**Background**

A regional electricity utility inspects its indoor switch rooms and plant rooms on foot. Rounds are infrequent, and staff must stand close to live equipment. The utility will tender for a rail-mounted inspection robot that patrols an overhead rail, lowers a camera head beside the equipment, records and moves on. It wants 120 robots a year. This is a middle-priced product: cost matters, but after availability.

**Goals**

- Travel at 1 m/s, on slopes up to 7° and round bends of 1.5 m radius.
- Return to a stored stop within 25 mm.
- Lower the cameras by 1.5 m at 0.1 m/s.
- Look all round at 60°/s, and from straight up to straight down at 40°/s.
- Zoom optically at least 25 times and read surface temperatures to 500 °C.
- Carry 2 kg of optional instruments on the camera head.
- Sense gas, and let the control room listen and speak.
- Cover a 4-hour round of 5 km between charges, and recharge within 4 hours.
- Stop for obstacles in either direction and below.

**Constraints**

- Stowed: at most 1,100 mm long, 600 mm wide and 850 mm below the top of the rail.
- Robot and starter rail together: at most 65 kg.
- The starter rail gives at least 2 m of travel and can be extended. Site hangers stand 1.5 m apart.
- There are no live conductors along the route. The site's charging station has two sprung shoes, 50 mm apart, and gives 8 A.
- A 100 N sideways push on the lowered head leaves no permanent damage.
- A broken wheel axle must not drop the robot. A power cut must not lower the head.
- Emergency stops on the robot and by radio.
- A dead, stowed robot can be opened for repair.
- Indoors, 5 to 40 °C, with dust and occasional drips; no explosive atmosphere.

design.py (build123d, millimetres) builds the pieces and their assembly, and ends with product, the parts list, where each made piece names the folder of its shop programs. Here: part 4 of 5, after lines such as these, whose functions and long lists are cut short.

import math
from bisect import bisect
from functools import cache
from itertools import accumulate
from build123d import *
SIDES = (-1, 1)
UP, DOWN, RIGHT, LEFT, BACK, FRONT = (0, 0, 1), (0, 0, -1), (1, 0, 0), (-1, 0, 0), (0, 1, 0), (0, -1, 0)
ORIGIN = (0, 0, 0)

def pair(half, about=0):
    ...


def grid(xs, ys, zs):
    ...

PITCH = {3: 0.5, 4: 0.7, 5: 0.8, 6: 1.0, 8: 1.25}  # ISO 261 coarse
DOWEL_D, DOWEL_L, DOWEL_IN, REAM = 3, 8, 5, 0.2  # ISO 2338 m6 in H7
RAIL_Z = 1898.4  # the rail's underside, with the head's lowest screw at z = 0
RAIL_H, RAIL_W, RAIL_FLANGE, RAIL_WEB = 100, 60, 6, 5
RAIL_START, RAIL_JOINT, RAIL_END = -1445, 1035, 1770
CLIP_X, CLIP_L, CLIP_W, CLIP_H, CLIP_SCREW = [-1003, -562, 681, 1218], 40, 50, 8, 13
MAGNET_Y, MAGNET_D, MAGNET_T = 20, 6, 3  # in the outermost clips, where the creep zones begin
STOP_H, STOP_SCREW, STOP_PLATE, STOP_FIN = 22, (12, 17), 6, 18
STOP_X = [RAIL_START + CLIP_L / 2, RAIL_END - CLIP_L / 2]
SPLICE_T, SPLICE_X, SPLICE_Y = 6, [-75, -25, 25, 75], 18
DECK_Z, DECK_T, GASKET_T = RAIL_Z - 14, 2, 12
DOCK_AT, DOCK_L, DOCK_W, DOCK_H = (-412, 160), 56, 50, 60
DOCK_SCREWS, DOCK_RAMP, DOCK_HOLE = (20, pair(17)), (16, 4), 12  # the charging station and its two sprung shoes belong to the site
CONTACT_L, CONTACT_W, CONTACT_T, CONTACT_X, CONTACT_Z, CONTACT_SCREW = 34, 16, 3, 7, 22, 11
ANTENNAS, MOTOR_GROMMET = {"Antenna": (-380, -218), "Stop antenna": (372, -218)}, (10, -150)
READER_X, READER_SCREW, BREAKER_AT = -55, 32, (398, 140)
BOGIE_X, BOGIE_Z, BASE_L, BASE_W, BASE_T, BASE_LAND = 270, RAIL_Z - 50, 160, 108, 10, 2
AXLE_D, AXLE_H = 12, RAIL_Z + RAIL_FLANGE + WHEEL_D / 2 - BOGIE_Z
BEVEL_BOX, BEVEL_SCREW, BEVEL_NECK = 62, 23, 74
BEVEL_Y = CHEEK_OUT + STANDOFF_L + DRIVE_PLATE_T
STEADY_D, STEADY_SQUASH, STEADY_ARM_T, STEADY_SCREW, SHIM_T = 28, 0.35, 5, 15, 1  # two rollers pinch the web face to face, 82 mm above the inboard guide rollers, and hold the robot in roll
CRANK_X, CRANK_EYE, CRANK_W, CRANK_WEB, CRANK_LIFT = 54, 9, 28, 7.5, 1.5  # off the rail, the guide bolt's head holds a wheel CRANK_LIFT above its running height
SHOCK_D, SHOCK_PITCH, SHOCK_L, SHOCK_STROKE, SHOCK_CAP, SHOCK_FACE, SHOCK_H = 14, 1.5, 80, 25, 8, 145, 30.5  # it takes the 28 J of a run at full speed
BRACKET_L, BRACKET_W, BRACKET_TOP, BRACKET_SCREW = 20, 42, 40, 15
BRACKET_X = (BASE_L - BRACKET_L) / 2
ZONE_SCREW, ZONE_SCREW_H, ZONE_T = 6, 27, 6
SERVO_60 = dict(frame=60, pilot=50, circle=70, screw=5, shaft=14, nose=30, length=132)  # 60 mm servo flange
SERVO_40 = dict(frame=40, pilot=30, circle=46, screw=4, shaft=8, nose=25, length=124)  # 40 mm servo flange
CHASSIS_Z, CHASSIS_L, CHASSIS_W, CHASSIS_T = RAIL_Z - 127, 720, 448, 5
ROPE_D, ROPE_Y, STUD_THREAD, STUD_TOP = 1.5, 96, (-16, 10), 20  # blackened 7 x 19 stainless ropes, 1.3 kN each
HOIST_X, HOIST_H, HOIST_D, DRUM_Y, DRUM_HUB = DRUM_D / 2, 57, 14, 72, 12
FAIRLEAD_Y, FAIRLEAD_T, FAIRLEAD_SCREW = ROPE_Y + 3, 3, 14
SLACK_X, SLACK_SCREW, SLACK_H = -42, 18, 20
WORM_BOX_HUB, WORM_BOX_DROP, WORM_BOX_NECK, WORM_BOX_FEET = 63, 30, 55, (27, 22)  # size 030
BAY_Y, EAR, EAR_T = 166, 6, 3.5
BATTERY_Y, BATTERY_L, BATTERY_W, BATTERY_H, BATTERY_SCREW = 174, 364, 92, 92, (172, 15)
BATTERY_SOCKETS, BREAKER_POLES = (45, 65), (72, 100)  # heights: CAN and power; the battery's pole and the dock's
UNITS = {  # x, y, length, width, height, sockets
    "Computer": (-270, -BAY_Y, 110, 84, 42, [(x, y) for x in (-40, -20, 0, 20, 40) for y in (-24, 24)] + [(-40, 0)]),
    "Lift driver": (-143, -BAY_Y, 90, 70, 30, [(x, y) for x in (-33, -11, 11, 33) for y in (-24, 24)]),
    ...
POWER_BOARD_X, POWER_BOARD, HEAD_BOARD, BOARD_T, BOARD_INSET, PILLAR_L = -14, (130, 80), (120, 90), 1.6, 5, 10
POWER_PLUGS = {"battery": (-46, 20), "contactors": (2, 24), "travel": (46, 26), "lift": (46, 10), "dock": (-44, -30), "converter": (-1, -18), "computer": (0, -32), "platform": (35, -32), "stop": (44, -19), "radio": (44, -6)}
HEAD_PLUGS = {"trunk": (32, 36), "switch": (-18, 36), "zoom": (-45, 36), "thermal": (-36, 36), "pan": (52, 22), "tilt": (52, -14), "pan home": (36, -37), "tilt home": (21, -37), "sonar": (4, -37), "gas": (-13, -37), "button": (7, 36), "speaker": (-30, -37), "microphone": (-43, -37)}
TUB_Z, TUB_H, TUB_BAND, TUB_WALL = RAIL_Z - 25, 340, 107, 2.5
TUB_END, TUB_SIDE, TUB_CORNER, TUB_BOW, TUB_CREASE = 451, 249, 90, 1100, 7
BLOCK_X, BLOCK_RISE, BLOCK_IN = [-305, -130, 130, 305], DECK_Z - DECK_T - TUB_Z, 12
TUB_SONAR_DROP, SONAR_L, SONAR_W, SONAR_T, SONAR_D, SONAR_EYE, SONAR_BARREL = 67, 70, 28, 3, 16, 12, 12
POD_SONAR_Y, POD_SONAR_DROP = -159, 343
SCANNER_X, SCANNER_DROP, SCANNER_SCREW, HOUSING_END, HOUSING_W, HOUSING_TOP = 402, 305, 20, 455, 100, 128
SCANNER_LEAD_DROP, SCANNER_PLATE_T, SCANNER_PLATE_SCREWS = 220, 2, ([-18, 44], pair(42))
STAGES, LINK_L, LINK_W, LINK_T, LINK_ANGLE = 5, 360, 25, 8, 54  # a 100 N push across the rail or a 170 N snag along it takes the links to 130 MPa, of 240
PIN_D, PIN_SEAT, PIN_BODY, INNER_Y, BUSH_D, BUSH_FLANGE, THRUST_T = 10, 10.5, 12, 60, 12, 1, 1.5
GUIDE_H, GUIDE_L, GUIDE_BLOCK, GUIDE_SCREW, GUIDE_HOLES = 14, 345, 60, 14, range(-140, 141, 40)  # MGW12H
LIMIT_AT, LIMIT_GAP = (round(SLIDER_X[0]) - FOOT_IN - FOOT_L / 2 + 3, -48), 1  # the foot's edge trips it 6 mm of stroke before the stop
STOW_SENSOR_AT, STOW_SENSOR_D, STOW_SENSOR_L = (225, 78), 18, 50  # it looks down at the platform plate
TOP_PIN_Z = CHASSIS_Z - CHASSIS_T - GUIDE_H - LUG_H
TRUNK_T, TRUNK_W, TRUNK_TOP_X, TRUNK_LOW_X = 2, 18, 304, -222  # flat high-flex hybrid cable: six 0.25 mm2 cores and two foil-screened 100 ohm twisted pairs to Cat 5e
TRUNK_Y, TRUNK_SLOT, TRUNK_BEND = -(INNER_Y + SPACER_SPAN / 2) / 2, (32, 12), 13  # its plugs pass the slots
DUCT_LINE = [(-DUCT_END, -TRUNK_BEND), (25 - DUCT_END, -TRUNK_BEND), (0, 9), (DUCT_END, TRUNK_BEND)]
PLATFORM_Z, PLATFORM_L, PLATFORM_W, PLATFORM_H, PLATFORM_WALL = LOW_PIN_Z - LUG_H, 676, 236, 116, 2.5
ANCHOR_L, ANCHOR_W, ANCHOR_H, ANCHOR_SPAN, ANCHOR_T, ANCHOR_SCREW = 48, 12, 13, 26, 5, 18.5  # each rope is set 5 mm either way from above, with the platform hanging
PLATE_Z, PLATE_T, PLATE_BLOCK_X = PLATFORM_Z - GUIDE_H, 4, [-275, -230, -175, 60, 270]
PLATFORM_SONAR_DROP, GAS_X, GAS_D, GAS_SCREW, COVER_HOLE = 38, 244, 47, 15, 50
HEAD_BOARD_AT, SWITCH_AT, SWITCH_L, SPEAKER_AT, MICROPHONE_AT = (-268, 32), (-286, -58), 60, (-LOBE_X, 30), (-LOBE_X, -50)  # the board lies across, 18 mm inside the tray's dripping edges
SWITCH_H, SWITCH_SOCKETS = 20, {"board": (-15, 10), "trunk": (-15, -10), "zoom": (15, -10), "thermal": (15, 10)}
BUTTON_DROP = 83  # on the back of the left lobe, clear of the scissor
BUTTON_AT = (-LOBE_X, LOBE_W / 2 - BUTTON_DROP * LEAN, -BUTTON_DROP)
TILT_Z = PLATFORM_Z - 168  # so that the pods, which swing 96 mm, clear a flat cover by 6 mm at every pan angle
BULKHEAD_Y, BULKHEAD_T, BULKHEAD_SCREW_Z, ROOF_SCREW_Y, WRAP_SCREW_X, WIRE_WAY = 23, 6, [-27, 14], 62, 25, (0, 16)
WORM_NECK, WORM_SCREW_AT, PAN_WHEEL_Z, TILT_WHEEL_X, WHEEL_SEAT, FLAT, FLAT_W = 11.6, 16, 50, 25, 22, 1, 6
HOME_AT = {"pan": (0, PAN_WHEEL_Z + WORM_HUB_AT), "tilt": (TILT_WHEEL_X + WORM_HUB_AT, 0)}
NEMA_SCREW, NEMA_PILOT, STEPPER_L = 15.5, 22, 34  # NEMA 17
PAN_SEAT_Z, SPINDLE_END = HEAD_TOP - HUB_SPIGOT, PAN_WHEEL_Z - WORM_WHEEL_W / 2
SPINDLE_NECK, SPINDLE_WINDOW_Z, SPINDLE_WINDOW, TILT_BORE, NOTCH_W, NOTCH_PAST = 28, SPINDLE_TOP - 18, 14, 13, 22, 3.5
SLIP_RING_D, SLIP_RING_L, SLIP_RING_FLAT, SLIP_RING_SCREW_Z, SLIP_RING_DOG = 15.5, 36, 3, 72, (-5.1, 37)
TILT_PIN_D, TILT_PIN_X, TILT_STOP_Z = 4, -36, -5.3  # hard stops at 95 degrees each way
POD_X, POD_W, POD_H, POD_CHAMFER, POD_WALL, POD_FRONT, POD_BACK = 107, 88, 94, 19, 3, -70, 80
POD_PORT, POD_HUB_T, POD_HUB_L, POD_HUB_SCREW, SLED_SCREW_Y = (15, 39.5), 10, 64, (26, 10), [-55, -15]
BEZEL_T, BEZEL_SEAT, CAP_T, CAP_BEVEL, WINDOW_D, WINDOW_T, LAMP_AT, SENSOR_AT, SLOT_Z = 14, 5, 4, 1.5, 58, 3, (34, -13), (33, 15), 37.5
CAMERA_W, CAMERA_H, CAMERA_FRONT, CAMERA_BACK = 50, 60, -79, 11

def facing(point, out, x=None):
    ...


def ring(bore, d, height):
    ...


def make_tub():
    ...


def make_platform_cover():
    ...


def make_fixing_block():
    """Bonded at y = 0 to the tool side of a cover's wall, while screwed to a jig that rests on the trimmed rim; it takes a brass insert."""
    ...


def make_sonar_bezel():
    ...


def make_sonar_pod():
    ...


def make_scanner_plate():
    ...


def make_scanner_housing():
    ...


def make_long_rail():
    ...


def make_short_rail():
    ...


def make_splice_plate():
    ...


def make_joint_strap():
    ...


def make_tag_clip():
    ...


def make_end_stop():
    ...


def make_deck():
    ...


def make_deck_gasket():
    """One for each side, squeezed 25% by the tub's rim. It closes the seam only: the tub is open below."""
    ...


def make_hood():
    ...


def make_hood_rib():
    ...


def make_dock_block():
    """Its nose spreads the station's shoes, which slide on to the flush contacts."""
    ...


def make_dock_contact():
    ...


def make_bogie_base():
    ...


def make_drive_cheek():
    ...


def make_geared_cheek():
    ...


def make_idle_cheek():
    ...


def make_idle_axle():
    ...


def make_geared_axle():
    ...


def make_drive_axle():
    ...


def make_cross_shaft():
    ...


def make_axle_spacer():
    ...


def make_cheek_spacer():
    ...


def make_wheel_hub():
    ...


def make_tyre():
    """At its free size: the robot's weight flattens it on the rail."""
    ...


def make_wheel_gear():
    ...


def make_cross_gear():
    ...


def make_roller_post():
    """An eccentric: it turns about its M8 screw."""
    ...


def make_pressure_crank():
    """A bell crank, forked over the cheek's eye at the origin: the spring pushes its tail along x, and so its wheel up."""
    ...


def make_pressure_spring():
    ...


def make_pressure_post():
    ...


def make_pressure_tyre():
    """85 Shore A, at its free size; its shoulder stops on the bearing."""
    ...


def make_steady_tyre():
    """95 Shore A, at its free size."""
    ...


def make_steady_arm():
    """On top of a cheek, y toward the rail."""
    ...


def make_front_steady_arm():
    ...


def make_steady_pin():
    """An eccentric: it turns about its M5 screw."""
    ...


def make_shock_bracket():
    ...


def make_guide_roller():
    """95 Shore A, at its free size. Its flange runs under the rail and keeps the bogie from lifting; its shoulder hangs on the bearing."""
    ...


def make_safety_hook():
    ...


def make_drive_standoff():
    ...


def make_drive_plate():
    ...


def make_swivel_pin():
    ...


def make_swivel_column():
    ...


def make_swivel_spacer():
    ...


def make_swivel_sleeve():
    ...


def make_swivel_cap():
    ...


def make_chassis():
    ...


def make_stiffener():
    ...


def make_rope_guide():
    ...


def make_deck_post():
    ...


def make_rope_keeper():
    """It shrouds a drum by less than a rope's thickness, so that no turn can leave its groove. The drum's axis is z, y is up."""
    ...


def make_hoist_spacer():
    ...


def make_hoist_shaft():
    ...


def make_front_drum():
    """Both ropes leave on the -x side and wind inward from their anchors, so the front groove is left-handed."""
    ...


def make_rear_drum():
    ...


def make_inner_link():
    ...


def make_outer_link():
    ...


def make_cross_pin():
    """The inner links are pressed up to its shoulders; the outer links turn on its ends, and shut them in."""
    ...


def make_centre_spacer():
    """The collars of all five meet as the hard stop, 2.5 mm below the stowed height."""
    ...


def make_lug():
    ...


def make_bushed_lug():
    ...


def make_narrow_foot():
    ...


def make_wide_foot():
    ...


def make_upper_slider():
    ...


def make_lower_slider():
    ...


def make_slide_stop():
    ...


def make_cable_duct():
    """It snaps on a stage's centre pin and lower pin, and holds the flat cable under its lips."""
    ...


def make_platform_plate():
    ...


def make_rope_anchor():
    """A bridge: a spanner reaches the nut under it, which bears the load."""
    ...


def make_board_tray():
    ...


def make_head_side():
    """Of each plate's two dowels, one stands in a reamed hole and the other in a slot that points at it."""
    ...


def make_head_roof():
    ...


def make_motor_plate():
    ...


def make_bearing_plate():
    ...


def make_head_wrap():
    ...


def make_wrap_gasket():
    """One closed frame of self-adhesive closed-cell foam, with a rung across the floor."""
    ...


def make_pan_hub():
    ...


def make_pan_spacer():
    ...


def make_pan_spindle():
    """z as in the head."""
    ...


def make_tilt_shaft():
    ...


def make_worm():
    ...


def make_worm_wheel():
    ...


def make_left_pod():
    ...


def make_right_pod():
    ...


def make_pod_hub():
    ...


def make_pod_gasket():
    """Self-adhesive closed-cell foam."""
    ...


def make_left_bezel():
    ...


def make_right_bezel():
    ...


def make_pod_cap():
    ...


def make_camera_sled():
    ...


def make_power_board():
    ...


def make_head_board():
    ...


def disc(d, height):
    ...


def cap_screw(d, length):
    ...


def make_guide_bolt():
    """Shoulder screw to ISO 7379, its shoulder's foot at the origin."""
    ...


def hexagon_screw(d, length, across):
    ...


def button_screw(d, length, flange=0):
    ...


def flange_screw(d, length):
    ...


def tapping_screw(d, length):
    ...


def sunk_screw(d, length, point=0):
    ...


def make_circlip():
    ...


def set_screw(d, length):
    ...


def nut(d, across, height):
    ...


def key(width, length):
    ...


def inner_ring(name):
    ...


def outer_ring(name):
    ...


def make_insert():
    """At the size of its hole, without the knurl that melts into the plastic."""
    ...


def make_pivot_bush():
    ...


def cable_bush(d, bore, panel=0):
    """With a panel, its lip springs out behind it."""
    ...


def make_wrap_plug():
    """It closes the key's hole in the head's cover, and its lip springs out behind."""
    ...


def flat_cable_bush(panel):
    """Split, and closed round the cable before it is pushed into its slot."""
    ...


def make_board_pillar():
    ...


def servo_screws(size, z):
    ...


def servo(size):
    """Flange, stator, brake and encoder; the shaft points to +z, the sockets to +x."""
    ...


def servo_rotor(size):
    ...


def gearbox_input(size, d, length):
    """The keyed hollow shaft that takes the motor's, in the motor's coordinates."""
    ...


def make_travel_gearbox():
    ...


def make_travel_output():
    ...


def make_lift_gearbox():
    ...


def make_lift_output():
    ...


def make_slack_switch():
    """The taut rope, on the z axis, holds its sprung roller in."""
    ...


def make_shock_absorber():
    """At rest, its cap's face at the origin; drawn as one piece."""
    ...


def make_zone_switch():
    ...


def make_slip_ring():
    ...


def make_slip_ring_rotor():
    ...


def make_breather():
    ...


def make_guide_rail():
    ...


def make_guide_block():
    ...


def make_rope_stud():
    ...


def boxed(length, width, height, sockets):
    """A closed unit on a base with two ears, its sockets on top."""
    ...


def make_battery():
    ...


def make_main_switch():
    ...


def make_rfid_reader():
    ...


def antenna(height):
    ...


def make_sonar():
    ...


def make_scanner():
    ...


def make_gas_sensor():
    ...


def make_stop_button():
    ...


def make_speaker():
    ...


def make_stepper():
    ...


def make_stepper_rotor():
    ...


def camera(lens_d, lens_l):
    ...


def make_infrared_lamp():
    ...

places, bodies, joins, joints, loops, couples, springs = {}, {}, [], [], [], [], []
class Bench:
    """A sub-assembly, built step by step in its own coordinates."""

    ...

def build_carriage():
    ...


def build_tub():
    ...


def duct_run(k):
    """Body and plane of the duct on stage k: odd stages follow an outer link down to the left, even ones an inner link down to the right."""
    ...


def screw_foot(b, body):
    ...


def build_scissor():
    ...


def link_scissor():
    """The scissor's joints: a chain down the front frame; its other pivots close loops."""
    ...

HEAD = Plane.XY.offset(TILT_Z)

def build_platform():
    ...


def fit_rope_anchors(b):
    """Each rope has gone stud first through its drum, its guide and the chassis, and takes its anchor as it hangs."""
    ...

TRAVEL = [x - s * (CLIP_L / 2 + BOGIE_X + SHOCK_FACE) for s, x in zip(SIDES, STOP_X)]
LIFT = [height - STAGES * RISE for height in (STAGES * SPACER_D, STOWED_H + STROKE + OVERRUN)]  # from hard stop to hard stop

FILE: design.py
def build_all():
    b = Bench("rail", "rail", Plane.XY.offset(RAIL_Z))
    b.put("Long rail", (RAIL_START, 0, 0))
    b.put("Short rail", (RAIL_JOINT, 0, 0), way=RIGHT)
    b.put("Splice plate", (RAIL_JOINT, 0, RAIL_H))
    b.screw("Button screw M6x12", grid([RAIL_JOINT + x for x in SPLICE_X], pair(SPLICE_Y), RAIL_H + SPLICE_T))
    b.put("Joint strap", (RAIL_JOINT, 0, 0), DOWN)
    for k, x in enumerate(CLIP_X):
        clip = Bench(f"tag {k + 1}", "rail", b.frame)
        holder = clip.put("Tag clip", (x, 0, 0))
        clip.put("RFID tag", (x, 0, -2.2), glue=holder)
        if x in (CLIP_X[0], CLIP_X[-1]):
            clip.put("Zone magnet", (x, math.copysign(MAGNET_Y, x), -MAGNET_T), glue=holder)
        b.take(clip, DOWN)
    b.screw("Button screw M4x10", grid([x + k for x in CLIP_X + [RAIL_JOINT] for k in pair(CLIP_SCREW)], 0, -4), DOWN)
    joints.append({"name": "travel", "type": "slide", "on": "rail", "moves": "carriage", "at": (0, 0, RAIL_Z), "axis": RIGHT, "range": TRAVEL})
    joints.append({"name": "lift", "type": "cord", "on": "carriage", "moves": "platform", "at": (0, -ROPE_Y, CHASSIS_Z), "axis": DOWN, "range": LIFT})
    robot = build_carriage()
    robot.take(build_scissor(), DOWN)
    for body in ("carriage", "upper slider"):
        screw_foot(robot, body)
    robot.take(build_platform(), DOWN)
    for body in ("platform", "lower slider"):
        screw_foot(robot, body)
    fit_rope_anchors(robot)
    robot.put("Battery", (0, BATTERY_Y, 0), way=BACK, travel=130)  # it covers the rear drum's open end
    robot.screw("Button screw M5x12", grid(pair(BATTERY_SCREW[0]), pair(BATTERY_SCREW[1], BATTERY_Y), -CHASSIS_T), DOWN)
    robot.take(build_tub(), DOWN, DECK_Z)
    robot.screw("Flange screw M4x8", grid(BLOCK_X, pair(TUB_SIDE - TUB_WALL - BLOCK_IN), DECK_Z - CHASSIS_Z))
    link_scissor()
    b.take(robot, RIGHT, RAIL_END + TUB_END + 10)
    for x in STOP_X:
        b.put("End stop", (x, 0, 0), way=DOWN)
        b.screw("Button screw M5x12", grid(pair(STOP_SCREW[0], x), pair(STOP_SCREW[1]), -STOP_PLATE), DOWN)
    return b.steps


def copies(piece, shape):
    return [place * shape for place in places[piece]]


# Wiring


def route(d, body, *corners):
    """A cable through rounded corners; a name among them changes the body that carries it."""
    spots, through = [], []
    for corner in corners:
        if isinstance(corner, str):
            body = corner
        else:
            spots.append((body, Vector(corner)))
    ways = [(q - p).normalized() for (_, p), (_, q) in zip(spots, spots[1:])]
    for (body, at), before, after in zip(spots, ways[:1] + ways, ways + ways[-1:]):
        cut = 3.2 * d * math.tan(math.radians(before.get_angle(after)) / 2)
        through += [[body, at - before * cut, before], [body, at + after * cut, after]] if cut > 0.01 else [[body, at, after]]
    return {"d": d, "finish": "black rubber", "through": through}


def hop(d, body, start, end, height, *between):
    """From one upright socket to another."""
    return route(d, body, start, *[(p[0], p[1], height) for p in (start, *between, end)], end)


def socket(name, k, copy=0):
    xs, ys, _, _, height, sockets = UNITS[name]
    x, y, z = grid(xs, ys, CHASSIS_Z + height + 8)[copy]
    return (x + sockets[k][0], y + sockets[k][1], z)


def power_plug(name):
    return (POWER_BOARD_X + POWER_PLUGS[name][0], POWER_PLUGS[name][1] - BAY_Y, CHASSIS_Z + PILLAR_L + BOARD_T)


def head_plug(name):
    return (HEAD_BOARD_AT[0] + HEAD_PLUGS[name][1], HEAD_BOARD_AT[1] + HEAD_PLUGS[name][0], PLATE_Z - PLATE_T - PILLAR_L - BOARD_T)


def switch_port(name):
    return (SWITCH_AT[0] + SWITCH_SOCKETS[name][0], SWITCH_AT[1] + SWITCH_SOCKETS[name][1], PLATE_Z - PLATE_T - SWITCH_H - 8)


def onto(plug, height):
    return [(plug[0], plug[1], height), plug]


def supply_cables():
    """One pole of the main switch lies in the battery's plus lead, the other in the dock's."""
    z, deck, (bx, by), (dx, dy) = CHASSIS_Z, DECK_Z - DECK_T, BREAKER_AT, DOCK_AT
    pole = lambda name, x: tuple(Vector(power_plug(name)) + Vector(x, 0, 0))
    breaker = lambda k, s: [(x, by + 9 * s, z + BREAKER_POLES[k]) for x in (330, bx - 21)][::s]
    battery = lambda s, y: [(s * (BATTERY_L / 2 + x), BATTERY_Y + y, z + BATTERY_SOCKETS[s > 0]) for x in (8, 30)]
    dock = lambda s: [(dx + CONTACT_X, dy + s * y, DECK_Z + CONTACT_Z) for y in (DOCK_W / 2 - CONTACT_T, 1.4)] + grid(dx, dy + s * 1.4, [DECK_Z + 6, deck - 13])
    return [
        route(4, "carriage", *battery(1, 4), *breaker(0, 1)),
        route(4, "carriage", *breaker(0, -1), (215, 110, z + 50), (150, 75, z + 50), (105, -20, z + 60), (105, -135, z + 78), *onto(pole("battery", 3.6), z + 78)),
        route(4, "carriage", *battery(1, -4), (212, 115, z + 50), (146, 79, z + 50), (100, -19, z + 60), (100, -130, z + 78), *onto(pole("battery", -3.6), z + 83)),
        route(3, "carriage", *battery(-1, 0), (-205, -100, z + 45), *onto(socket("Computer", 7), z + 66)),
        route(2.6, "carriage", *dock(1), *breaker(1, 1)),
        route(2.6, "carriage", *breaker(1, -1), *grid(130, [by - 9, -130], z + BREAKER_POLES[1]), *onto(pole("dock", 2.5), deck - 16)),
        route(2.6, "carriage", *dock(-1), (-386, -160, deck - 16), *onto(pole("dock", -2.5), deck - 16)),
        hop(4, "carriage", pole("contactors", -3.6), socket("Contactor", 0), z + 92, (100, -142)),
        hop(4, "carriage", socket("Contactor", 1), socket("Contactor", 1, 1), z + 70),
        hop(4, "carriage", pole("contactors", 3.6), socket("Contactor", 0, 1), z + 86, (90, -142)),
        hop(3, "carriage", socket("Contactor", 2), socket("Safety relay", 1), z + 62),
        hop(3, "carriage", socket("Contactor", 2, 1), socket("Safety relay", 3), z + 62, (185, -105)),
        hop(4, "carriage", power_plug("stop"), socket("Safety relay", 0), z + 80),
        hop(4, "carriage", power_plug("radio"), socket("Radio stop", 0), z + 52, (-70, -150)),
        hop(5, "carriage", power_plug("converter"), socket("Converter", 0), z + 84),
        hop(7, "carriage", power_plug("travel"), socket("Travel driver", 1), z + 64),
        hop(6, "carriage", power_plug("lift"), socket("Lift driver", 6), z + 60),
        hop(4, "carriage", power_plug("computer"), socket("Computer", 8), z + 76)]


def drive_cables():
    z, motor_z, motor_y, (gx, gy) = CHASSIS_Z, BOGIE_Z + AXLE_H, -BEVEL_Y - BEVEL_BOX / 2 - 40, MOTOR_GROMMET
    wires = [
        hop(3, "carriage", socket("Computer", 6), socket("Lift driver", 0), z + 66),
        hop(3, "carriage", socket("Lift driver", 2), socket("Travel driver", 0), z + 68),
        hop(3, "carriage", socket("Lift driver", 4), socket("Travel driver", 6), z + 56, (-100, -210), (120, -210)),
        hop(3, "carriage", (*LIMIT_AT, z + 22), socket("Lift driver", 5), z + 55),
        route(3, "carriage", (*STOW_SENSOR_AT, z + STOW_SENSOR_L / 2), (*STOW_SENSOR_AT, z + 40), (95, 0, z + 36), (95, -50, z + 36), (-10, -50, z + 36), (-70, -66, z + 60), *onto(socket("Lift driver", 5), z + 60))]
    for d, share, k in ((5, 0.7, 0), (4, 0.91, 1)):
        x = BOGIE_X - BEVEL_NECK - share * SERVO_60["length"]
        lane = gx + 4 - 8 * k
        wires.append(route(d, "drive bogie", (x, motor_y, motor_z), (x, motor_y - 40 + 12 * k, motor_z), "carriage", (lane, gy - 4, motor_z), (lane, gy, z + 84 - 12 * k), *onto(socket("Travel driver", 2 + 2 * k), z + 84 - 12 * k)))
        x = HOIST_X - WORM_BOX_NECK - share * SERVO_40["length"]
        wires.append(route(d, "carriage", (x, 30, z + 27), (x, 50, z + 27), (x, 50, z + 76 + 8 * k), *onto(socket("Lift driver", 3 - 2 * k), z + 76 + 8 * k)))
    for s, bogie in zip(SIDES, ("idle bogie", "drive bogie")):
        wires.append(hop(3, "carriage", (SLACK_X, s * FAIRLEAD_Y, z + SLACK_H), socket("Lift driver", 7), z + 66))
        onward = [(215, 50, z + 14), (190, 0, z + 14), (190, -110, z + 54)] if s > 0 else [(-215, -50, z + 14), (-160, -28, z + 10), (-20, -36, z + 10), (98, -40, z + 10), (98, -105, z + 54)]
        for x, y, height in ((SHOCK_FACE - SHOCK_CAP - SHOCK_STROKE - SHOCK_L + 8, 0, SHOCK_H - SHOCK_D / 2), (46, 20, ZONE_SCREW_H)):
            start = [(s * (BOGIE_X + BRACKET_X - 13), s * (BRACKET_W + ZONE_T) / 2, BOGIE_Z + height)] if y else []
            wires.append(route(2.5, bogie, *start, (s * (BOGIE_X + x), s * y, BOGIE_Z + height), (s * (BOGIE_X + x), s * y, z + 22), "carriage", (s * (BOGIE_X + 30), s * 55, z + 14),
                               *onward, *onto(socket("Travel driver", 5 + 2 * s), z + 54)))
    return wires


def sensor_cables():
    """The tub's five leads have service loops: it comes down 120 mm, and they are then unplugged at the computer."""
    z, sonar_x, sonar_z, scanner_z, lead_z = CHASSIS_Z, TUB_END - 16, TUB_Z - TUB_SONAR_DROP, TUB_Z - SCANNER_DROP, TUB_Z - SCANNER_LEAD_DROP
    loop = lambda x, y: [(x, y, z - 90), (x, y - 40, z - 90)]
    return [
        route(3, "carriage", (READER_X, 0, DECK_Z - DECK_T - 16), (READER_X, 0, z + 70), (-165, -80, z + 70), *onto(socket("Computer", 9), z + 70)),
        hop(2, "carriage", (*ANTENNAS["Antenna"], DECK_Z - 10), socket("Computer", 3), z + 84),
        hop(2, "carriage", (*ANTENNAS["Stop antenna"], DECK_Z - 10), socket("Radio stop", 1), z + 89, (330, -172), (-164, -172)),
        route(3, "carriage", (-sonar_x, 0, sonar_z), (-378, 0, sonar_z), *loop(-378, -20), (-372, -100, z + 70), *onto(socket("Computer", 1), z + 70)),
        route(3, "carriage", (sonar_x, 0, sonar_z), (382, 0, sonar_z), *loop(382, -20), (382, -90, z + 80), (382, -196, z + 100), (-230, -196, z + 100), *onto(socket("Computer", 4), z + 100)),
        route(4, "carriage", (SCANNER_X, 0, scanner_z + 10), (SCANNER_X, 0, scanner_z + 25), (425, 0, lead_z - 30), (425, 0, lead_z), (355, 0, lead_z), (355, 90, lead_z), (372, 90, z - 40), (372, -150, z - 30),
              (375, -204, z + 94), (-230, -204, z + 94), *onto(socket("Computer", 2), z + 94)),
        route(4, "carriage", (-SCANNER_X, 0, scanner_z + 10), (-SCANNER_X, 0, scanner_z + 25), (-425, 0, lead_z - 30), (-425, 0, lead_z), (-355, 0, lead_z), (-355, 90, lead_z), (-366, 90, z - 40), (-366, -130, z - 40),
              (-366, -130, z + 70), *onto(socket("Computer", 10), z + 70)),
        route(3, "carriage", (0, POD_SONAR_Y, TUB_Z - POD_SONAR_DROP + 17), (0, POD_SONAR_Y, z - 60), (-372, -160, z - 45), (-372, -160, z + 70), *onto(socket("Computer", 0), z + 70))]


def trunk_edge(side):
    """The flat cable, drawn by its two edges, simplified. The cores for power and the stop loop, in front, run from board to board;
    the screened pairs, behind, part from them at both ends and run unbroken to screened RJ45 plugs at the computer and the switch.
    It hangs in a bight to the top duct, and between ducts it loops round a pivot, never under 13 mm radius."""
    across, z = side * (TRUNK_W - TRUNK_T) / 2, CHASSIS_Z
    start, end = (power_plug("platform"), head_plug("trunk")) if side < 0 else (socket("Computer", 5), switch_port("trunk"))
    y, lane = TRUNK_Y + across, grid([start[0] + 40, 190 - across], across - 132, z + 58)
    cable = route(TRUNK_T, "carriage", start, (*start[:2], z + 58), *lane, (215 - across, y, z + 14), (TRUNK_TOP_X, y, z + 14), (TRUNK_TOP_X, y, z - 12))
    way = cable["through"] + [["carriage", (TRUNK_TOP_X - 65, y, TOP_PIN_Z - 85), LEFT]]
    for k in range(STAGES, 0, -1):
        body, run = duct_run(k)
        on = lambda u, v, angle=0: [body, run.from_local_coords((u, v, 0)) + Vector(0, across, 0), run.x_dir.rotate(Axis(ORIGIN, run.z_dir), angle)]
        way.append(on(-LINK_L / 2 - 5, -22.5))
        for (u0, v0), (u1, v1) in zip(DUCT_LINE, DUCT_LINE[1:]):
            slope = (v1 - v0) / (u1 - u0)
            way += [on(u, v0 + (u - u0) * slope, math.degrees(math.atan(slope))) for u in (u0 + 2, u1 - 2)]
        way.append(on(LINK_L / 2 + 5, 22.5))
    way += route(TRUNK_T, "platform", (TRUNK_LOW_X, y, PLATE_Z + 8), (TRUNK_LOW_X, y, PLATE_Z - 55), *onto(end, PLATE_Z - 55))["through"]
    return {**cable, "through": way}

def head_cables():
    level, low, motor_y = TILT_Z + SPINDLE_WINDOW_Z + 0.5, PLATE_Z - 45, BULKHEAD_Y + BULKHEAD_T + STEPPER_L - 5

    def through_slip_ring(d, plug, x, y, *rest):
        rest = [p if isinstance(p, str) else HEAD.from_local_coords(p) for p in rest]
        return [route(d, "platform", plug, (*plug[:2], low), (-192, plug[1] * 0.8, low), (-140, y, level + x), (x, y, level + x), (x, y, TILT_Z + SPINDLE_END + SLIP_RING_L)),
                route(d, "head", (x, y, TILT_Z + SPINDLE_END - 12), *rest)]

    beside, behind, wires = POD_X - CAMERA_W / 2 - 2, CAMERA_BACK + 40, []
    for s, name in zip(SIDES, ("zoom", "thermal")):
        for d, plug, x, z in ((3, switch_port(name), 1.5 * s, 0), (2, head_plug(name), 4 * s, 3)):  # Ethernet, supply
            wires += through_slip_ring(d, plug, x, 0, (x, 0, z), "pods", (25 * s, 0, z), (55 * s, -4, z), (s * beside, -4, z), (s * beside, behind, z), (s * POD_X, behind, z), (s * POD_X, CAMERA_BACK, z))
    wires += through_slip_ring(3, head_plug("pan"), -1.5, 3.3, (-1.5, 3.3, 22), (-1.5, motor_y, 22), (22, motor_y, 22), (22, motor_y, PAN_WHEEL_Z), (0, motor_y, PAN_WHEEL_Z))
    wires += through_slip_ring(3, head_plug("tilt"), 1.5, 3.3, (1.5, 3.3, 18), (1.5, motor_y, 18), (TILT_WHEEL_X, motor_y, 18), (TILT_WHEEL_X, motor_y, 0))
    for s, (axis, (x, z)) in zip(SIDES, HOME_AT.items()):
        wires += through_slip_ring(2, head_plug(f"{axis} home"), 1.5 * s, -3.3, (1.5 * s, -3.3, 20), (1.5 * s, -62, 20), (x, -62, z), (x, -45, z))
    for s in SIDES:
        in_pod = lambda x, y, z: (s * (POD_X + x), y, TILT_Z + z)
        for x, z in [(0, SLOT_Z), LAMP_AT] + [SENSOR_AT] * (s < 0):
            wires.append(route(1.5, "pods", in_pod(x, POD_FRONT, z), in_pod(x, CAMERA_BACK - 10, z), in_pod(min(x, CAMERA_W / 2), CAMERA_BACK - 10, min(z, CAMERA_H / 2))))
    wall_z, button_z, floor = PLATFORM_Z - PLATFORM_SONAR_DROP, PLATFORM_Z - BUTTON_DROP + 1, PLATFORM_Z - PLATFORM_H + PLATFORM_WALL
    wires += [hop(3, "platform", head_plug("switch"), switch_port("board"), low - 8),
              hop(2, "platform", head_plug("speaker"), (*SPEAKER_AT, floor + 18), low - 15),
              hop(2, "platform", head_plug("microphone"), (*MICROPHONE_AT, floor + 8), low - 20),
              route(3, "platform", (0, -103, wall_z), (0, -70, wall_z), (-150, -70, wall_z), (-195, -20, low + 5), *onto(head_plug("sonar"), low + 5)),
              route(3, "platform", (BUTTON_AT[0], BUTTON_AT[1] - 26, button_z), (BUTTON_AT[0], 65, button_z), *onto(head_plug("button"), button_z)),
              route(3, "platform", (GAS_X - GAS_D / 2, 0, wall_z), (190, 0, wall_z), (140, 45, wall_z), (-150, 45, wall_z), (-195, 60, low + 5), *onto(head_plug("gas"), low + 5))]
    return wires


def ropes():
    """Drawn plumb and without their 3 to 10 turns on the drums."""
    heights = {"drum": CHASSIS_Z + HOIST_H, "carriage": CHASSIS_Z, "platform": PLATE_Z + ANCHOR_H + STUD_TOP}
    return [{"d": ROPE_D, "finish": "blackened steel", "through": [[body, (0, y, z), DOWN] for body, z in heights.items()]} for y in pair(ROPE_Y)]


# Parts list


def made(names, material, finish):
    return {name: {"folder": name.lower().replace(" ", "_"), "material": material, "finish": finish} for name in names.split(", ")}


def bought(name, finish, grams, material="steel", **more):
    return {"bought": name, "finish": finish, "material": material, "grams": grams, **more}


def threads(points, out, d, depth, male=False, pitch=None):
    return [{"male": male, "d": d, "pitch": pitch or PITCH[d], "from": Vector(p), "to": Vector(p) - Vector(out) * depth} for p in points]


def servo_threads(size, flange):
    return threads([facing(flange, LEFT).from_local_coords(p) for p in servo_screws(size, 0)], LEFT, size["screw"], 10)


def parts_list():
    """Every machine screw and set screw is fitted with medium threadlocker, save those in the ABS blocks' inserts, which have a dry nylon patch; gears and worms are greased."""
    travel_box, lift_box = "right-angle hollow-shaft gearbox, frame 60, 10:1", "self-locking hollow-shaft worm gearbox size 030, 100:1"
    travel_servo, lift_servo = (f"servo motor 24 V {watts} W 3000 rpm with brake and encoder" for watts in (200, 100))
    stepper, guide = "stepper motor NEMA 17, 24 V 1 A 0.28 N m", "miniature linear guide MGW12H x 345"
    slip_ring = "capsule slip ring 15.5 mm, 30 ways of 2 A, ten of them for two screened Ethernet lines"
    standards = {"Cap screw": "ISO4762", "Button screw": "ISO7380", "Hexagon screw": "ISO4017", "Set screw": "ISO4026", "Countersunk screw": "ISO10642", "Tapping screw": "TAPPING", "Contact screw": "WOOD", "Nut": "ISO4032", "Dowel": "ISO2338"}
    pieces = {
        **made("Long rail, Short rail", "aluminium 6063-T6", "aluminium"),
        **made("Stiffener", "aluminium 6063-T6", "black paint"),
        **made("Left pod, Right pod", "aluminium 6063-T6", "#3c3c3e paint"),
        **made("Splice plate, Joint strap, End stop, Bogie base, Drive cheek, Geared cheek, Idle cheek, Cheek spacer, Pressure crank, Wheel hub, Drive standoff, Drive plate, Swivel column, Swivel spacer, Swivel sleeve, Deck post, Front drum, Rear drum, "
               "Hoist spacer, Steady arm, Front steady arm, Shock bracket, Slide stop, Centre spacer, Narrow foot, Wide foot, Upper slider, Lower slider, Rope anchor, Motor plate, Bearing plate, Pan spacer, Pod hub", "aluminium 6061-T6", "aluminium"),
        **made("Chassis", "aluminium 6061-T6", "black paint"),
        **made("Platform plate, Board tray, Pod cap", "aluminium 6061-T6", "#3c3c3e paint"),
        **made("Head side, Head roof, Pan hub, Left bezel, Right bezel", "aluminium 6061-T6", "#626264 paint"),
        **made("Head wrap", "aluminium 5052-H32", "#626264 paint"),
        **made("Deck, Hood, Hood rib", "aluminium 5052-H32", "black paint"),
        **made("Inner link, Outer link, Lug, Bushed lug", "aluminium 6061-T6", "polished aluminium"),
        **made("Safety hook", "stainless steel 304", "stainless steel"),
        **made("Pressure spring", "spring steel", "zinc steel"),
        **made("Cross shaft, Axle spacer, Roller post, Pressure post, Steady pin, Swivel pin, Swivel cap, Hoist shaft, Pan spindle, Tilt shaft", "stainless steel 303", "stainless steel"),
        **made("Idle axle, Geared axle, Drive axle, Wheel gear, Worm", "steel C45", "blackened steel"),
        **made("Worm wheel", "phosphor bronze", "bronze"),
        **made("Dock contact", "brass C260", "nickel"),
        **made("Cross gear, Cross pin", "aluminium 7075-T6", "aluminium"),
        **made("Scanner plate", "aluminium 5052-H32", "#d8d8d8 paint"),
        **made("Rope guide", "acetal (POM)", "black plastic"),
        **made("Tyre, Pressure tyre, Steady tyre, Guide roller", "TPU", "black rubber"),
        **made("Deck gasket, Wrap gasket, Pod gasket", "foam", "black rubber"),
        **made("Tub", "PC-ABS V0", "white paint"),
        **made("Platform cover", "ABS V0", "#323234 paint"),
        **made("Fixing block", "ABS V0", "black plastic"),
        **made("Sonar bezel, Rope keeper, Camera sled", "PA12", "dark grey plastic"),
        **made("Cable duct", "PA12", "black plastic"),
        **made("Tag clip, Dock block", "PA12", "#9a9a9a plastic"),
        **made("Sonar pod, Scanner housing", "PA12", "#d8d8d8 paint"),
        **made("Power board, Head board", "FR4", "green plastic"),
        "Travel gearbox": bought(travel_box, "black paint", 850, "aluminium", threads=threads(grid(pair(BEVEL_SCREW), pair(BEVEL_SCREW), 0), DOWN, 5, 10) + servo_threads(SERVO_60, (-BEVEL_NECK, 0, BEVEL_BOX / 2))),
        "Travel output": bought(travel_box, "steel", 160), "Travel input": bought(travel_box, "steel", 100),
        "Travel motor": bought(travel_servo, "black paint", 1100), "Travel rotor": bought(travel_servo, "steel", 300),
        "Lift gearbox": bought(lift_box, "aluminium", 850, "aluminium", threads=threads(grid(pair(WORM_BOX_FEET[0]), -HOIST_H, pair(WORM_BOX_FEET[1])), FRONT, 5, 13) + servo_threads(SERVO_40, (-WORM_BOX_NECK, -WORM_BOX_DROP, 0))),
        "Lift output": bought(lift_box, "steel", 270), "Lift input": bought(lift_box, "steel", 80),
        "Lift motor": bought(lift_servo, "black paint", 580), "Lift rotor": bought(lift_servo, "steel", 120),
        "Stepper": bought(stepper, "black paint", 180, threads=threads(grid(pair(NEMA_SCREW), pair(NEMA_SCREW), 0), UP, 3, 5)), "Stepper rotor": bought(stepper, "steel", 45),
        "Slack switch": bought("slack-rope switch 24 V with sprung roller plunger, 2 N", "black plastic", 25, "PA6"),
        "Shock absorber": bought("hydraulic shock absorber M14 x 1.5, 25 mm stroke, 30 J, with end switch", "blackened steel", 95, threads=threads([(0, 0, -SHOCK_STROKE - SHOCK_CAP)], UP, SHOCK_D, SHOCK_L, True, SHOCK_PITCH)),
        "Shock nut": {"bought": "ISO4035 M14x1.5"}, "Zone magnet": {"bought": "MAGNET 6x3"},
        "Zone switch": bought("bistable magnetic limit switch 24 V", "black plastic", 10, "PA6"),
        "Shim": bought("shim ring DIN 988 8 x 12 x 1", "steel", 0.5),
        "Slip ring": bought(slip_ring, "aluminium", 14, "aluminium"), "Slip ring rotor": bought(slip_ring, "black plastic", 8, "PA6"),
        "Breather": bought("membrane breather M4", "stainless steel", 2, threads=threads([ORIGIN], UP, 4, POD_WALL - 0.2, True)),
        "Guide rail": bought(guide, "steel", 445), "Guide block": bought(guide, "steel", 100, threads=threads(grid(pair(GUIDE_SCREW), pair(GUIDE_SCREW), GUIDE_H), UP, 3, 4)),
        "Rope stud": bought("swaged stud terminal M5 for 1.5 mm wire rope", "stainless steel", 5, threads=threads([(0, 0, STUD_THREAD[1])], UP, 5, STUD_THREAD[1] - STUD_THREAD[0], True)),
        "Pivot bush": bought("flanged polymer plain bearing 10 x 12 x 9", "dark grey plastic", 0.6, "PA6"),
        "Guide bolt": bought("shoulder screw ISO 7379 6 x 40, M5", "blackened steel", 13, threads=threads([ORIGIN], UP, 5, 9.5, True)),
        "Thrust washer": bought("polymer thrust washer 10 x 16 x 1.5", "dark grey plastic", 0.3, "PA6"), "Insert": {"bought": "INSERT M4x8"},
        "End washer": bought("large washer ISO 7093 M5", "stainless steel", 1.5),
        "Circlip": bought("circlip DIN 471 25 x 1.2", "blackened steel", 2, "spring steel", flexible=True),
        "Pan seal": bought("shaft lip seal 28 x 35 x 4", "black rubber", 3, "rubber NBR"), "Tilt seal": bought("shaft lip seal 20 x 28 x 4", "black rubber", 3, "rubber NBR"),
        "Trunk bush": bought("split grommet for a 32 x 12 slot that grips an 18 x 2 flat cable", "black rubber", 4, "rubber"), "Spindle bush": bought("split cable grommet sleeve for a 14 mm hole", "black rubber", 1, "rubber"),
        "Motor bush": bought("cable grommet for a 24 mm hole", "black rubber", 2, "rubber"), "Dock bush": bought("cable grommet for a 12 mm hole", "black rubber", 1, "rubber"),
        "Wrap plug": bought("blanking plug for an 8 mm hole in 1.5 mm sheet", "black rubber", 0.5, "rubber"),
        "Board pillar": bought("hexagon spacer M3 x 10, male and female", "brass", 2, "brass", threads=threads([ORIGIN], UP, 3, 4, True) + threads([(0, 0, PILLAR_L)], UP, 3, 7)),
        "Battery": bought("sealed LiFePO4 battery pack 25.6 V 20 Ah with protection board, thermistor and charge gauge on CAN", "#24406c plastic", 4600, "ABS",
                          threads=threads(grid(pair(BATTERY_SCREW[0]), pair(BATTERY_SCREW[1]), 0), DOWN, 5, 9)),
        "Computer": bought("fanless computer 24 V 15 W with radio, CAN, Ethernet and 24 V inputs", "aluminium", 500, "aluminium"),
        "Lift driver": bought("servo driver 24 V 8 A, 16 A peak, with brake output and limit inputs", "dark grey paint", 220, "aluminium"),
        "Travel driver": bought("servo driver 24 V 15 A, 30 A peak, with brake output, limit and creep inputs", "dark grey paint", 250, "aluminium"),
        "Safety relay": bought("two-channel safety relay 24 V 6 A with monitored reset and feedback loop", "yellow plastic", 200, "PA6"),
        "Contactor": bought("DC contactor 50 A, making 400 A, 24 V 2 W coil, with mirror contact", "black plastic", 120, "PA6"),
        "Converter": bought("DC-DC converter module 24 V 100 W, input 18 to 36 V", "aluminium", 150, "aluminium"),
        "Radio stop": bought("two-channel radio stop receiver 24 V 2 W with reset output", "yellow plastic", 110, "PA6"),
        "Network switch": bought("Ethernet switch module 24 V 2 W with serial port and audio codec", "dark grey paint", 60, "ABS"),
        "RFID reader": bought("RFID reader 24 V 1 W", "black plastic", 70, "ABS", threads=threads(grid(0, pair(READER_SCREW), 0), UP, 4, 10)),
        "RFID tag": bought("passive on-metal RFID tag 16 x 2", "black plastic", 1, "PA6"),
        "Antenna": bought("stub antenna 2.4 and 5 GHz", "grey plastic", 8, "ABS", threads=threads([ORIGIN], UP, 6, 10, True)), "Antenna nut": {"bought": "ISO4035 M6"},
        "Stop antenna": bought("stub antenna 868 MHz", "black plastic", 12, "ABS", threads=threads([ORIGIN], UP, 6, 10, True)),
        "Limit sensor": bought("all-metal inductive proximity sensor M8, 2 mm, 24 V", "stainless steel", 15, threads=threads([ORIGIN], DOWN, 8, 40, True, 1)), "Sensor nut": {"bought": "ISO4035 M8x1"},
        "Home sensor": bought("inductive proximity sensor M5, 1.5 mm, NPN, 24 V", "stainless steel", 5, threads=threads([ORIGIN], DOWN, 5, 25, True, 0.5)), "Home nut": {"bought": "ISO4035 M5x0.5"},
        "Stow sensor": bought("laser proximity sensor M18, settable to 350 mm, 24 V", "stainless steel", 40, threads=threads([ORIGIN], DOWN, STOW_SENSOR_D, STOW_SENSOR_L, True, 1)),
        "Stow nut": bought("panel nut M18 x 1", "stainless steel", 7, threads=threads([ORIGIN], DOWN, STOW_SENSOR_D, 4, pitch=1)),
        "Main switch": bought("two-pole toggle switch and circuit breaker 32 V 30 A, common trip", "black plastic", 70, "PA6", threads=threads([ORIGIN], DOWN, 12, 11, True, 1)), "Switch nut": {"bought": "ISO4035 M12x1"},
        "Sonar": bought("ultrasonic distance sensor 5 V, IP67", "#58585a plastic", 12, "ABS"),
        "Scanner": bought("laser scanner 24 V 3 W", "grey plastic", 220, "PC", threads=threads(grid(pair(SCANNER_SCREW), pair(SCANNER_SCREW), 0), UP, 3, 8)),
        "Gas sensor": bought("multi-gas sensor 24 V 1 W", "black plastic", 160, "ABS", threads=threads(grid(0, pair(GAS_SCREW), 0), UP, 4, 8)),
        "Stop button": bought("emergency stop button 16 mm, three NC contacts, IP67 with potted lead", "red plastic", 25, "PA6", threads=threads([ORIGIN], UP, 16, 26, True, 1)),
        "Button nut": bought("panel nut M16 x 1", "black plastic", 1, "PA6", threads=threads([ORIGIN], DOWN, 16, 4, pitch=1)),
        "Speaker": bought("waterproof speaker 50 mm, 8 ohm 2 W", "black plastic", 40, "ABS"), "Microphone": bought("waterproof electret microphone", "black plastic", 2, "ABS"),
        "Zoom camera": bought("network camera block, 30x zoom, 24 V 6 W, with two lamp outputs and a daylight input", "black paint", 280, "aluminium", threads=threads(grid(0, SLED_SCREW_Y, -CAMERA_H / 2), DOWN, 3, 10)),
        "Thermal camera": bought("network thermal camera 0 to 550 C, 24 V 3 W, with two lamp outputs", "black paint", 240, "aluminium", threads=threads(grid(0, SLED_SCREW_Y, -CAMERA_H / 2), DOWN, 3, 10)),
        "Glass window": bought("coated glass window 58 x 3", "#4c3450 plastic", 20, "glass"), "Germanium window": bought("coated germanium window 58 x 3", "#4c3448 plastic", 42, "glass"),
        "Infrared lamp": bought("sealed infrared LED module 0.5 W", "black plastic", 3, "PC"), "White lamp": bought("sealed white LED module 8 mm, 0.5 W", "white plastic", 2, "PC"),
        "Light sensor": bought("sealed daylight sensor 8 mm", "black plastic", 2, "PC")}
    pieces["Tub"]["inside"] = "black paint"
    pieces["Cable duct"]["flexible"] = True  # its 1.5 mm clips spring over the pins
    pieces["White sonar bezel"] = {**pieces["Sonar bezel"], "finish": "white plastic"}
    for name in places:
        kind, _, size = name.rpartition(" ")
        if kind in standards:
            pieces[name] = {"bought": f"{standards[kind]} {size}"}
        elif kind.startswith("Bearing "):
            pieces[name] = {"bought": kind.upper()}
        elif kind == "Key":
            pieces[name] = bought(f"parallel key DIN 6885 A {size[0]}x{size}", "steel", round(0.007 * int(size[0]) ** 2 * int(size[2:]), 1))
        elif kind == "Flange screw":
            d, length = map(int, size[1:].split("x"))
            pieces[name] = bought(f"flanged button head screw {size}, ISO 7380-2", "stainless steel", round(0.0055 * d**2 * (length + 1.7 * d), 1), threads=threads([ORIGIN], UP, d, length, True))
    return pieces


if __name__ == "__main__":
    order = build_all()
    assembly = Compound(children=[
        *copies("Long rail", make_long_rail()),  # Long rail
        *copies("Short rail", make_short_rail()),  # Short rail
        *copies("Splice plate", make_splice_plate()),  # Splice plate
        *copies("Button screw M6x12", button_screw(6, 12)),  # Button screw M6x12
        *copies("Joint strap", make_joint_strap()),  # Joint strap
        *copies("Tag clip", make_tag_clip()),  # Tag clip
        *copies("RFID tag", disc(16, 2)),  # RFID tag
        *copies("Zone magnet", disc(MAGNET_D, MAGNET_T)),  # Zone magnet
        *copies("Button screw M4x10", button_screw(4, 10)),  # Button screw M4x10
        *copies("Chassis", make_chassis()),  # Chassis
        *copies("Stiffener", make_stiffener()),  # Stiffener
        *copies("Button screw M4x8", button_screw(4, 8)),  # Button screw M4x8
        *copies("Trunk bush", flat_cable_bush(CHASSIS_T)),  # Trunk bush
        *copies("Guide rail", make_guide_rail()),  # Guide rail
        *copies("Cap screw M4x8", cap_screw(4, 8)),  # Cap screw M4x8
        *copies("Button screw M5x12", button_screw(5, 12)),  # Button screw M5x12
        *copies("Guide block", make_guide_block()),  # Guide block
        *copies("Slide stop", make_slide_stop()),  # Slide stop
        *copies("Button screw M5x16", button_screw(5, 16)),  # Button screw M5x16
        *copies("Limit sensor", disc(8, 40)),  # Limit sensor
        *copies("Sensor nut", nut(8, 13, 4)),  # Sensor nut
        *copies("Stow sensor", disc(STOW_SENSOR_D, STOW_SENSOR_L)),  # Stow sensor
        *copies("Stow nut", nut(STOW_SENSOR_D, 24, 4)),  # Stow nut
        *copies("Rope guide", make_rope_guide()),  # Rope guide
        *copies("Hoist shaft", make_hoist_shaft()),  # Hoist shaft
        *copies("Key 5x40", key(5, 40)),  # Key 5x40
        *copies("Hoist spacer", make_hoist_spacer()),  # Hoist spacer
        *copies("Rope keeper", make_rope_keeper()),  # Rope keeper
        *copies("Slack switch", make_slack_switch()),  # Slack switch
        *copies("Countersunk screw M5x16", sunk_screw(5, 16)),  # Countersunk screw M5x16
        *copies("Set screw M4x5", set_screw(4, 5)),  # Set screw M4x5
        *copies("Bearing 6001 inner", inner_ring("6001")),  # Bearing 6001 inner
        *copies("Bearing 6001 outer", outer_ring("6001")),  # Bearing 6001 outer
        *copies("Axle spacer", make_axle_spacer()),  # Axle spacer
        *copies("Key 4x16", key(4, 16)),  # Key 4x16
        *copies("Front drum", make_front_drum()),  # Front drum
        *copies("End washer", ring(5.3, 15, 1.2)),  # End washer
        *copies("Button screw M5x10", button_screw(5, 10)),  # Button screw M5x10
        *copies("Rear drum", make_rear_drum()),  # Rear drum
        *copies("Lift gearbox", make_lift_gearbox()),  # Lift gearbox
        *copies("Lift output", make_lift_output()),  # Lift output
        *copies("Lift input", gearbox_input(SERVO_40, 14, WORM_BOX_NECK + 29.9)),  # Lift input
        *copies("Lift motor", servo(SERVO_40)),  # Lift motor
        *copies("Lift rotor", servo_rotor(SERVO_40)),  # Lift rotor
        *copies("Cap screw M4x16", cap_screw(4, 16)),  # Cap screw M4x16
        *copies("Battery", make_battery()),  # Battery
        *copies("Computer", boxed(*UNITS["Computer"][2:])),  # Computer
        *copies("Lift driver", boxed(*UNITS["Lift driver"][2:])),  # Lift driver
        *copies("Travel driver", boxed(*UNITS["Travel driver"][2:])),  # Travel driver
        *copies("Safety relay", boxed(*UNITS["Safety relay"][2:])),  # Safety relay
        *copies("Contactor", boxed(*UNITS["Contactor"][2:])),  # Contactor
        *copies("Converter", boxed(*UNITS["Converter"][2:])),  # Converter
        *copies("Radio stop", boxed(*UNITS["Radio stop"][2:])),  # Radio stop
        *copies("Board pillar", make_board_pillar()),  # Board pillar
        *copies("Power board", make_power_board()),  # Power board
        *copies("Button screw M3x8", button_screw(3, 8)),  # Button screw M3x8
        *copies("Deck post", make_deck_post()),  # Deck post
        *copies("Deck", make_deck()),  # Deck
        *copies("Deck gasket", make_deck_gasket()),  # Deck gasket
        *copies("Motor bush", cable_bush(24, 20, DECK_T)),  # Motor bush
        *copies("Antenna", antenna(18)),  # Antenna
        *copies("Stop antenna", antenna(50)),  # Stop antenna
        *copies("Antenna nut", nut(6, 10, 3.2)),  # Antenna nut
        *copies("Main switch", make_main_switch()),  # Main switch
        *copies("Switch nut", nut(12, 18, 6)),  # Switch nut
        *copies("RFID reader", make_rfid_reader()),  # RFID reader
        *copies("Dock block", make_dock_block()),  # Dock block
        *copies("Insert", make_insert()),  # Insert
        *copies("Dock contact", make_dock_contact()),  # Dock contact
        *copies("Contact screw 3x12", sunk_screw(3, 12, 3.6)),  # Contact screw 3x12
        *copies("Dock bush", cable_bush(DOCK_HOLE, 8, DECK_T)),  # Dock bush
        *copies("Tapping screw 2.9x9.5", tapping_screw(2.9, 9.5)),  # Tapping screw 2.9x9.5
        *copies("Bogie base", make_bogie_base()),  # Bogie base
        *copies("Swivel pin", make_swivel_pin()),  # Swivel pin
        *copies("Button screw M5x18", button_screw(5, 18)),  # Button screw M5x18
        *copies("Idle axle", make_idle_axle()),  # Idle axle
        *copies("Wheel hub", make_wheel_hub()),  # Wheel hub
        *copies("Tyre", make_tyre()),  # Tyre
        *copies("Idle cheek", make_idle_cheek()),  # Idle cheek
        *copies("Cheek spacer", make_cheek_spacer()),  # Cheek spacer
        *copies("Flange screw M4x8", flange_screw(4, 8)),  # Flange screw M4x8
        *copies("Cap screw M5x20", cap_screw(5, 20)),  # Cap screw M5x20
        *copies("Roller post", make_roller_post()),  # Roller post
        *copies("Guide roller", make_guide_roller()),  # Guide roller
        *copies("Button screw M8x25", button_screw(8, 25)),  # Button screw M8x25
        *copies("Bearing 608 inner", inner_ring("608")),  # Bearing 608 inner
        *copies("Bearing 608 outer", outer_ring("608")),  # Bearing 608 outer
        *copies("Steady arm", make_steady_arm()),  # Steady arm
        *copies("Front steady arm", make_front_steady_arm()),  # Front steady arm
        *copies("Flange screw M5x12", flange_screw(5, 12)),  # Flange screw M5x12
        *copies("Steady pin", make_steady_pin()),  # Steady pin
        *copies("Steady tyre", make_steady_tyre()),  # Steady tyre
        *copies("Shim", ring(8, 12, SHIM_T)),  # Shim
        *copies("Pressure post", make_pressure_post()),  # Pressure post
        *copies("Pressure tyre", make_pressure_tyre()),  # Pressure tyre
        *copies("Pressure crank", make_pressure_crank()),  # Pressure crank
        *copies("Button screw M5x35", button_screw(5, 35)),  # Button screw M5x35
        *copies("Dowel 10x28", disc(PIN_D, CRANK_W)),  # Dowel 10x28
        *copies("Pressure spring", make_pressure_spring()),  # Pressure spring
        *copies("Guide bolt", make_guide_bolt()),  # Guide bolt
        *copies("Shock bracket", make_shock_bracket()),  # Shock bracket
        *copies("Shock absorber", make_shock_absorber()),  # Shock absorber
        *copies("Shock nut", nut(SHOCK_D, 21, 7)),  # Shock nut
        *copies("Zone switch", make_zone_switch()),  # Zone switch
        *copies("Bearing 688 inner", inner_ring("688")),  # Bearing 688 inner
        *copies("Bearing 688 outer", outer_ring("688")),  # Bearing 688 outer
        *copies("Safety hook", make_safety_hook()),  # Safety hook
        *copies("Swivel column", make_swivel_column()),  # Swivel column
        *copies("Bearing 6004 inner", inner_ring("6004")),  # Bearing 6004 inner
        *copies("Bearing 6004 outer", outer_ring("6004")),  # Bearing 6004 outer
        *copies("Swivel spacer", make_swivel_spacer()),  # Swivel spacer
        *copies("Swivel sleeve", make_swivel_sleeve()),  # Swivel sleeve
        *copies("Swivel cap", make_swivel_cap()),  # Swivel cap
        *copies("Cap screw M8x20", cap_screw(8, 20)),  # Cap screw M8x20
        *copies("Drive axle", make_drive_axle()),  # Drive axle
        *copies("Drive cheek", make_drive_cheek()),  # Drive cheek
        *copies("Geared cheek", make_geared_cheek()),  # Geared cheek
        *copies("Key 4x8", key(4, 8)),  # Key 4x8
        *copies("Wheel gear", make_wheel_gear()),  # Wheel gear
        *copies("Cross shaft", make_cross_shaft()),  # Cross shaft
        *copies("Geared axle", make_geared_axle()),  # Geared axle
        *copies("Cross gear", make_cross_gear()),  # Cross gear
        *copies("Travel gearbox", make_travel_gearbox()),  # Travel gearbox
        *copies("Travel output", make_travel_output()),  # Travel output
        *copies("Travel input", gearbox_input(SERVO_60, 19, BEVEL_NECK - 10.5)),  # Travel input
        *copies("Travel motor", servo(SERVO_60)),  # Travel motor
        *copies("Travel rotor", servo_rotor(SERVO_60)),  # Travel rotor
        *copies("Cap screw M5x16", cap_screw(5, 16)),  # Cap screw M5x16
        *copies("Drive plate", make_drive_plate()),  # Drive plate
        *copies("Drive standoff", make_drive_standoff()),  # Drive standoff
        *copies("Cap screw M5x30", cap_screw(5, 30)),  # Cap screw M5x30
        *copies("Hood", make_hood()),  # Hood
        *copies("Hood rib", make_hood_rib()),  # Hood rib
        *copies("Inner link", make_inner_link()),  # Inner link
        *copies("Cross pin", make_cross_pin()),  # Cross pin
        *copies("Centre spacer", make_centre_spacer()),  # Centre spacer
        *copies("Outer link", make_outer_link()),  # Outer link
        *copies("Pivot bush", make_pivot_bush()),  # Pivot bush
        *copies("Cable duct", make_cable_duct()),  # Cable duct
        *copies("Lug", make_lug()),  # Lug
        *copies("Bushed lug", make_bushed_lug()),  # Bushed lug
        *copies("Narrow foot", make_narrow_foot()),  # Narrow foot
        *copies("Wide foot", make_wide_foot()),  # Wide foot
        *copies("Upper slider", make_upper_slider()),  # Upper slider
        *copies("Lower slider", make_lower_slider()),  # Lower slider
        *copies("Flange screw M5x16", flange_screw(5, 16)),  # Flange screw M5x16
        *copies("Thrust washer", ring(PIN_D + 0.2, 16, THRUST_T)),  # Thrust washer
        *copies("Flange screw M6x10", flange_screw(6, 10)),  # Flange screw M6x10
        *copies("Cap screw M3x16", cap_screw(3, 16)),  # Cap screw M3x16
        *copies("Tub", make_tub()),  # Tub
        *copies("Fixing block", make_fixing_block()),  # Fixing block
        *copies("White sonar bezel", make_sonar_bezel()),  # White sonar bezel
        *copies("Sonar", make_sonar()),  # Sonar
        *copies("Sonar pod", make_sonar_pod()),  # Sonar pod
        *copies("Scanner housing", make_scanner_housing()),  # Scanner housing
        *copies("Scanner plate", make_scanner_plate()),  # Scanner plate
        *copies("Scanner", make_scanner()),  # Scanner
        *copies("Platform plate", make_platform_plate()),  # Platform plate
        *copies("Rope stud", make_rope_stud()),  # Rope stud
        *copies("Rope anchor", make_rope_anchor()),  # Rope anchor
        *copies("Button screw M4x18", button_screw(4, 18)),  # Button screw M4x18
        *copies("Nut M5", nut(5, 8, 4.7)),  # Nut M5
        *copies("Gas sensor", make_gas_sensor()),  # Gas sensor
        *copies("Platform cover", make_platform_cover()),  # Platform cover
        *copies("Speaker", make_speaker()),  # Speaker
        *copies("Microphone", disc(12, 8)),  # Microphone
        *copies("Sonar bezel", make_sonar_bezel()),  # Sonar bezel
        *copies("Stop button", make_stop_button()),  # Stop button
        *copies("Button nut", nut(16, 20, 4)),  # Button nut
        *copies("Board tray", make_board_tray()),  # Board tray
        *copies("Head board", make_head_board()),  # Head board
        *copies("Network switch", boxed(SWITCH_L, 40, SWITCH_H, SWITCH_SOCKETS.values())),  # Network switch
        *copies("Flange screw M4x12", flange_screw(4, 12)),  # Flange screw M4x12
        *copies("Motor plate", make_motor_plate()),  # Motor plate
        *copies("Bearing plate", make_bearing_plate()),  # Bearing plate
        *copies("Stepper", make_stepper()),  # Stepper
        *copies("Stepper rotor", make_stepper_rotor()),  # Stepper rotor
        *copies("Worm", make_worm()),  # Worm
        *copies("Set screw M3x4", set_screw(3, 4)),  # Set screw M3x4
        *copies("Cap screw M3x10", cap_screw(3, 10)),  # Cap screw M3x10
        *copies("Home sensor", disc(5, 25)),  # Home sensor
        *copies("Home nut", nut(5, 8, 2.5)),  # Home nut
        *copies("Flange screw M4x6", flange_screw(4, 6)),  # Flange screw M4x6
        *copies("Tilt shaft", make_tilt_shaft()),  # Tilt shaft
        *copies("Worm wheel", make_worm_wheel()),  # Worm wheel
        *copies("Cap screw M3x4", cap_screw(3, 4)),  # Cap screw M3x4
        *copies("Pan hub", make_pan_hub()),  # Pan hub
        *copies("Pan seal", ring(27.6, 35.2, 4)),  # Pan seal
        *copies("Bearing 6805 inner", inner_ring("6805")),  # Bearing 6805 inner
        *copies("Bearing 6805 outer", outer_ring("6805")),  # Bearing 6805 outer
        *copies("Pan spacer", make_pan_spacer()),  # Pan spacer
        *copies("Pan spindle", make_pan_spindle()),  # Pan spindle
        *copies("Circlip", make_circlip()),  # Circlip
        *copies("Slip ring", make_slip_ring()),  # Slip ring
        *copies("Slip ring rotor", make_slip_ring_rotor()),  # Slip ring rotor
        *copies("Hexagon screw M4x35", hexagon_screw(4, 35, 7)),  # Hexagon screw M4x35
        *copies("Dowel 3x8", disc(DOWEL_D, DOWEL_L)),  # Dowel 3x8
        *copies("Dowel 3x12", disc(DOWEL_D, 12)),  # Dowel 3x12
        *copies("Dowel 4x14", disc(TILT_PIN_D, 14)),  # Dowel 4x14
        *copies("Spindle bush", cable_bush(SPINDLE_WINDOW, 11.5)),  # Spindle bush
        *copies("Head roof", make_head_roof()),  # Head roof
        *copies("Button screw M3x10", button_screw(3, 10)),  # Button screw M3x10
        *copies("Head side", make_head_side()),  # Head side

        *copies("Bearing 6804 inner", inner_ring("6804")),  # Bearing 6804 inner
        *copies("Bearing 6804 outer", outer_ring("6804")),  # Bearing 6804 outer
        *copies("Tilt seal", ring(19.6, 28.2, 4)),  # Tilt seal
        *copies("Button screw M3x12", button_screw(3, 12)),  # Button screw M3x12
        *copies("Head wrap", make_head_wrap()),  # Head wrap
        *copies("Wrap gasket", make_wrap_gasket()),  # Wrap gasket
        *copies("Wrap plug", make_wrap_plug()),  # Wrap plug
        *copies("Left pod", make_left_pod()),  # Left pod
        *copies("Pod hub", make_pod_hub()),  # Pod hub
        *copies("Breather", make_breather()),  # Breather
        *copies("Camera sled", make_camera_sled()),  # Camera sled
        *copies("Zoom camera", camera(46, 12)),  # Zoom camera
        *copies("Button screw M3x25", button_screw(3, 25)),  # Button screw M3x25
        *copies("Left bezel", make_left_bezel()),  # Left bezel
        *copies("Glass window", disc(WINDOW_D, WINDOW_T)),  # Glass window
        *copies("Infrared lamp", make_infrared_lamp()),  # Infrared lamp
        *copies("White lamp", disc(8, BEZEL_T)),  # White lamp
        *copies("Light sensor", disc(8, BEZEL_T - 1)),  # Light sensor
        *copies("Cap screw M3x12", cap_screw(3, 12)),  # Cap screw M3x12
        *copies("Set screw M5x20", set_screw(5, 20)),  # Set screw M5x20
        *copies("Pod cap", make_pod_cap()),  # Pod cap
        *copies("Pod gasket", make_pod_gasket()),  # Pod gasket
        *copies("Right pod", make_right_pod()),  # Right pod
        *copies("Thermal camera", camera(38, 22)),  # Thermal camera
        *copies("Right bezel", make_right_bezel()),  # Right bezel
        *copies("Germanium window", disc(WINDOW_D, WINDOW_T)),  # Germanium window
        *copies("End stop", make_end_stop()),  # End stop
    ])
    product = {
        "name": "Rail-hung scissor-lift inspection robot",
        "yearly": 120,
        "pieces": parts_list(),
        "bodies": bodies, "joins": joins, "joints": joints, "loops": loops, "couples": couples, "springs": springs, "order": order,
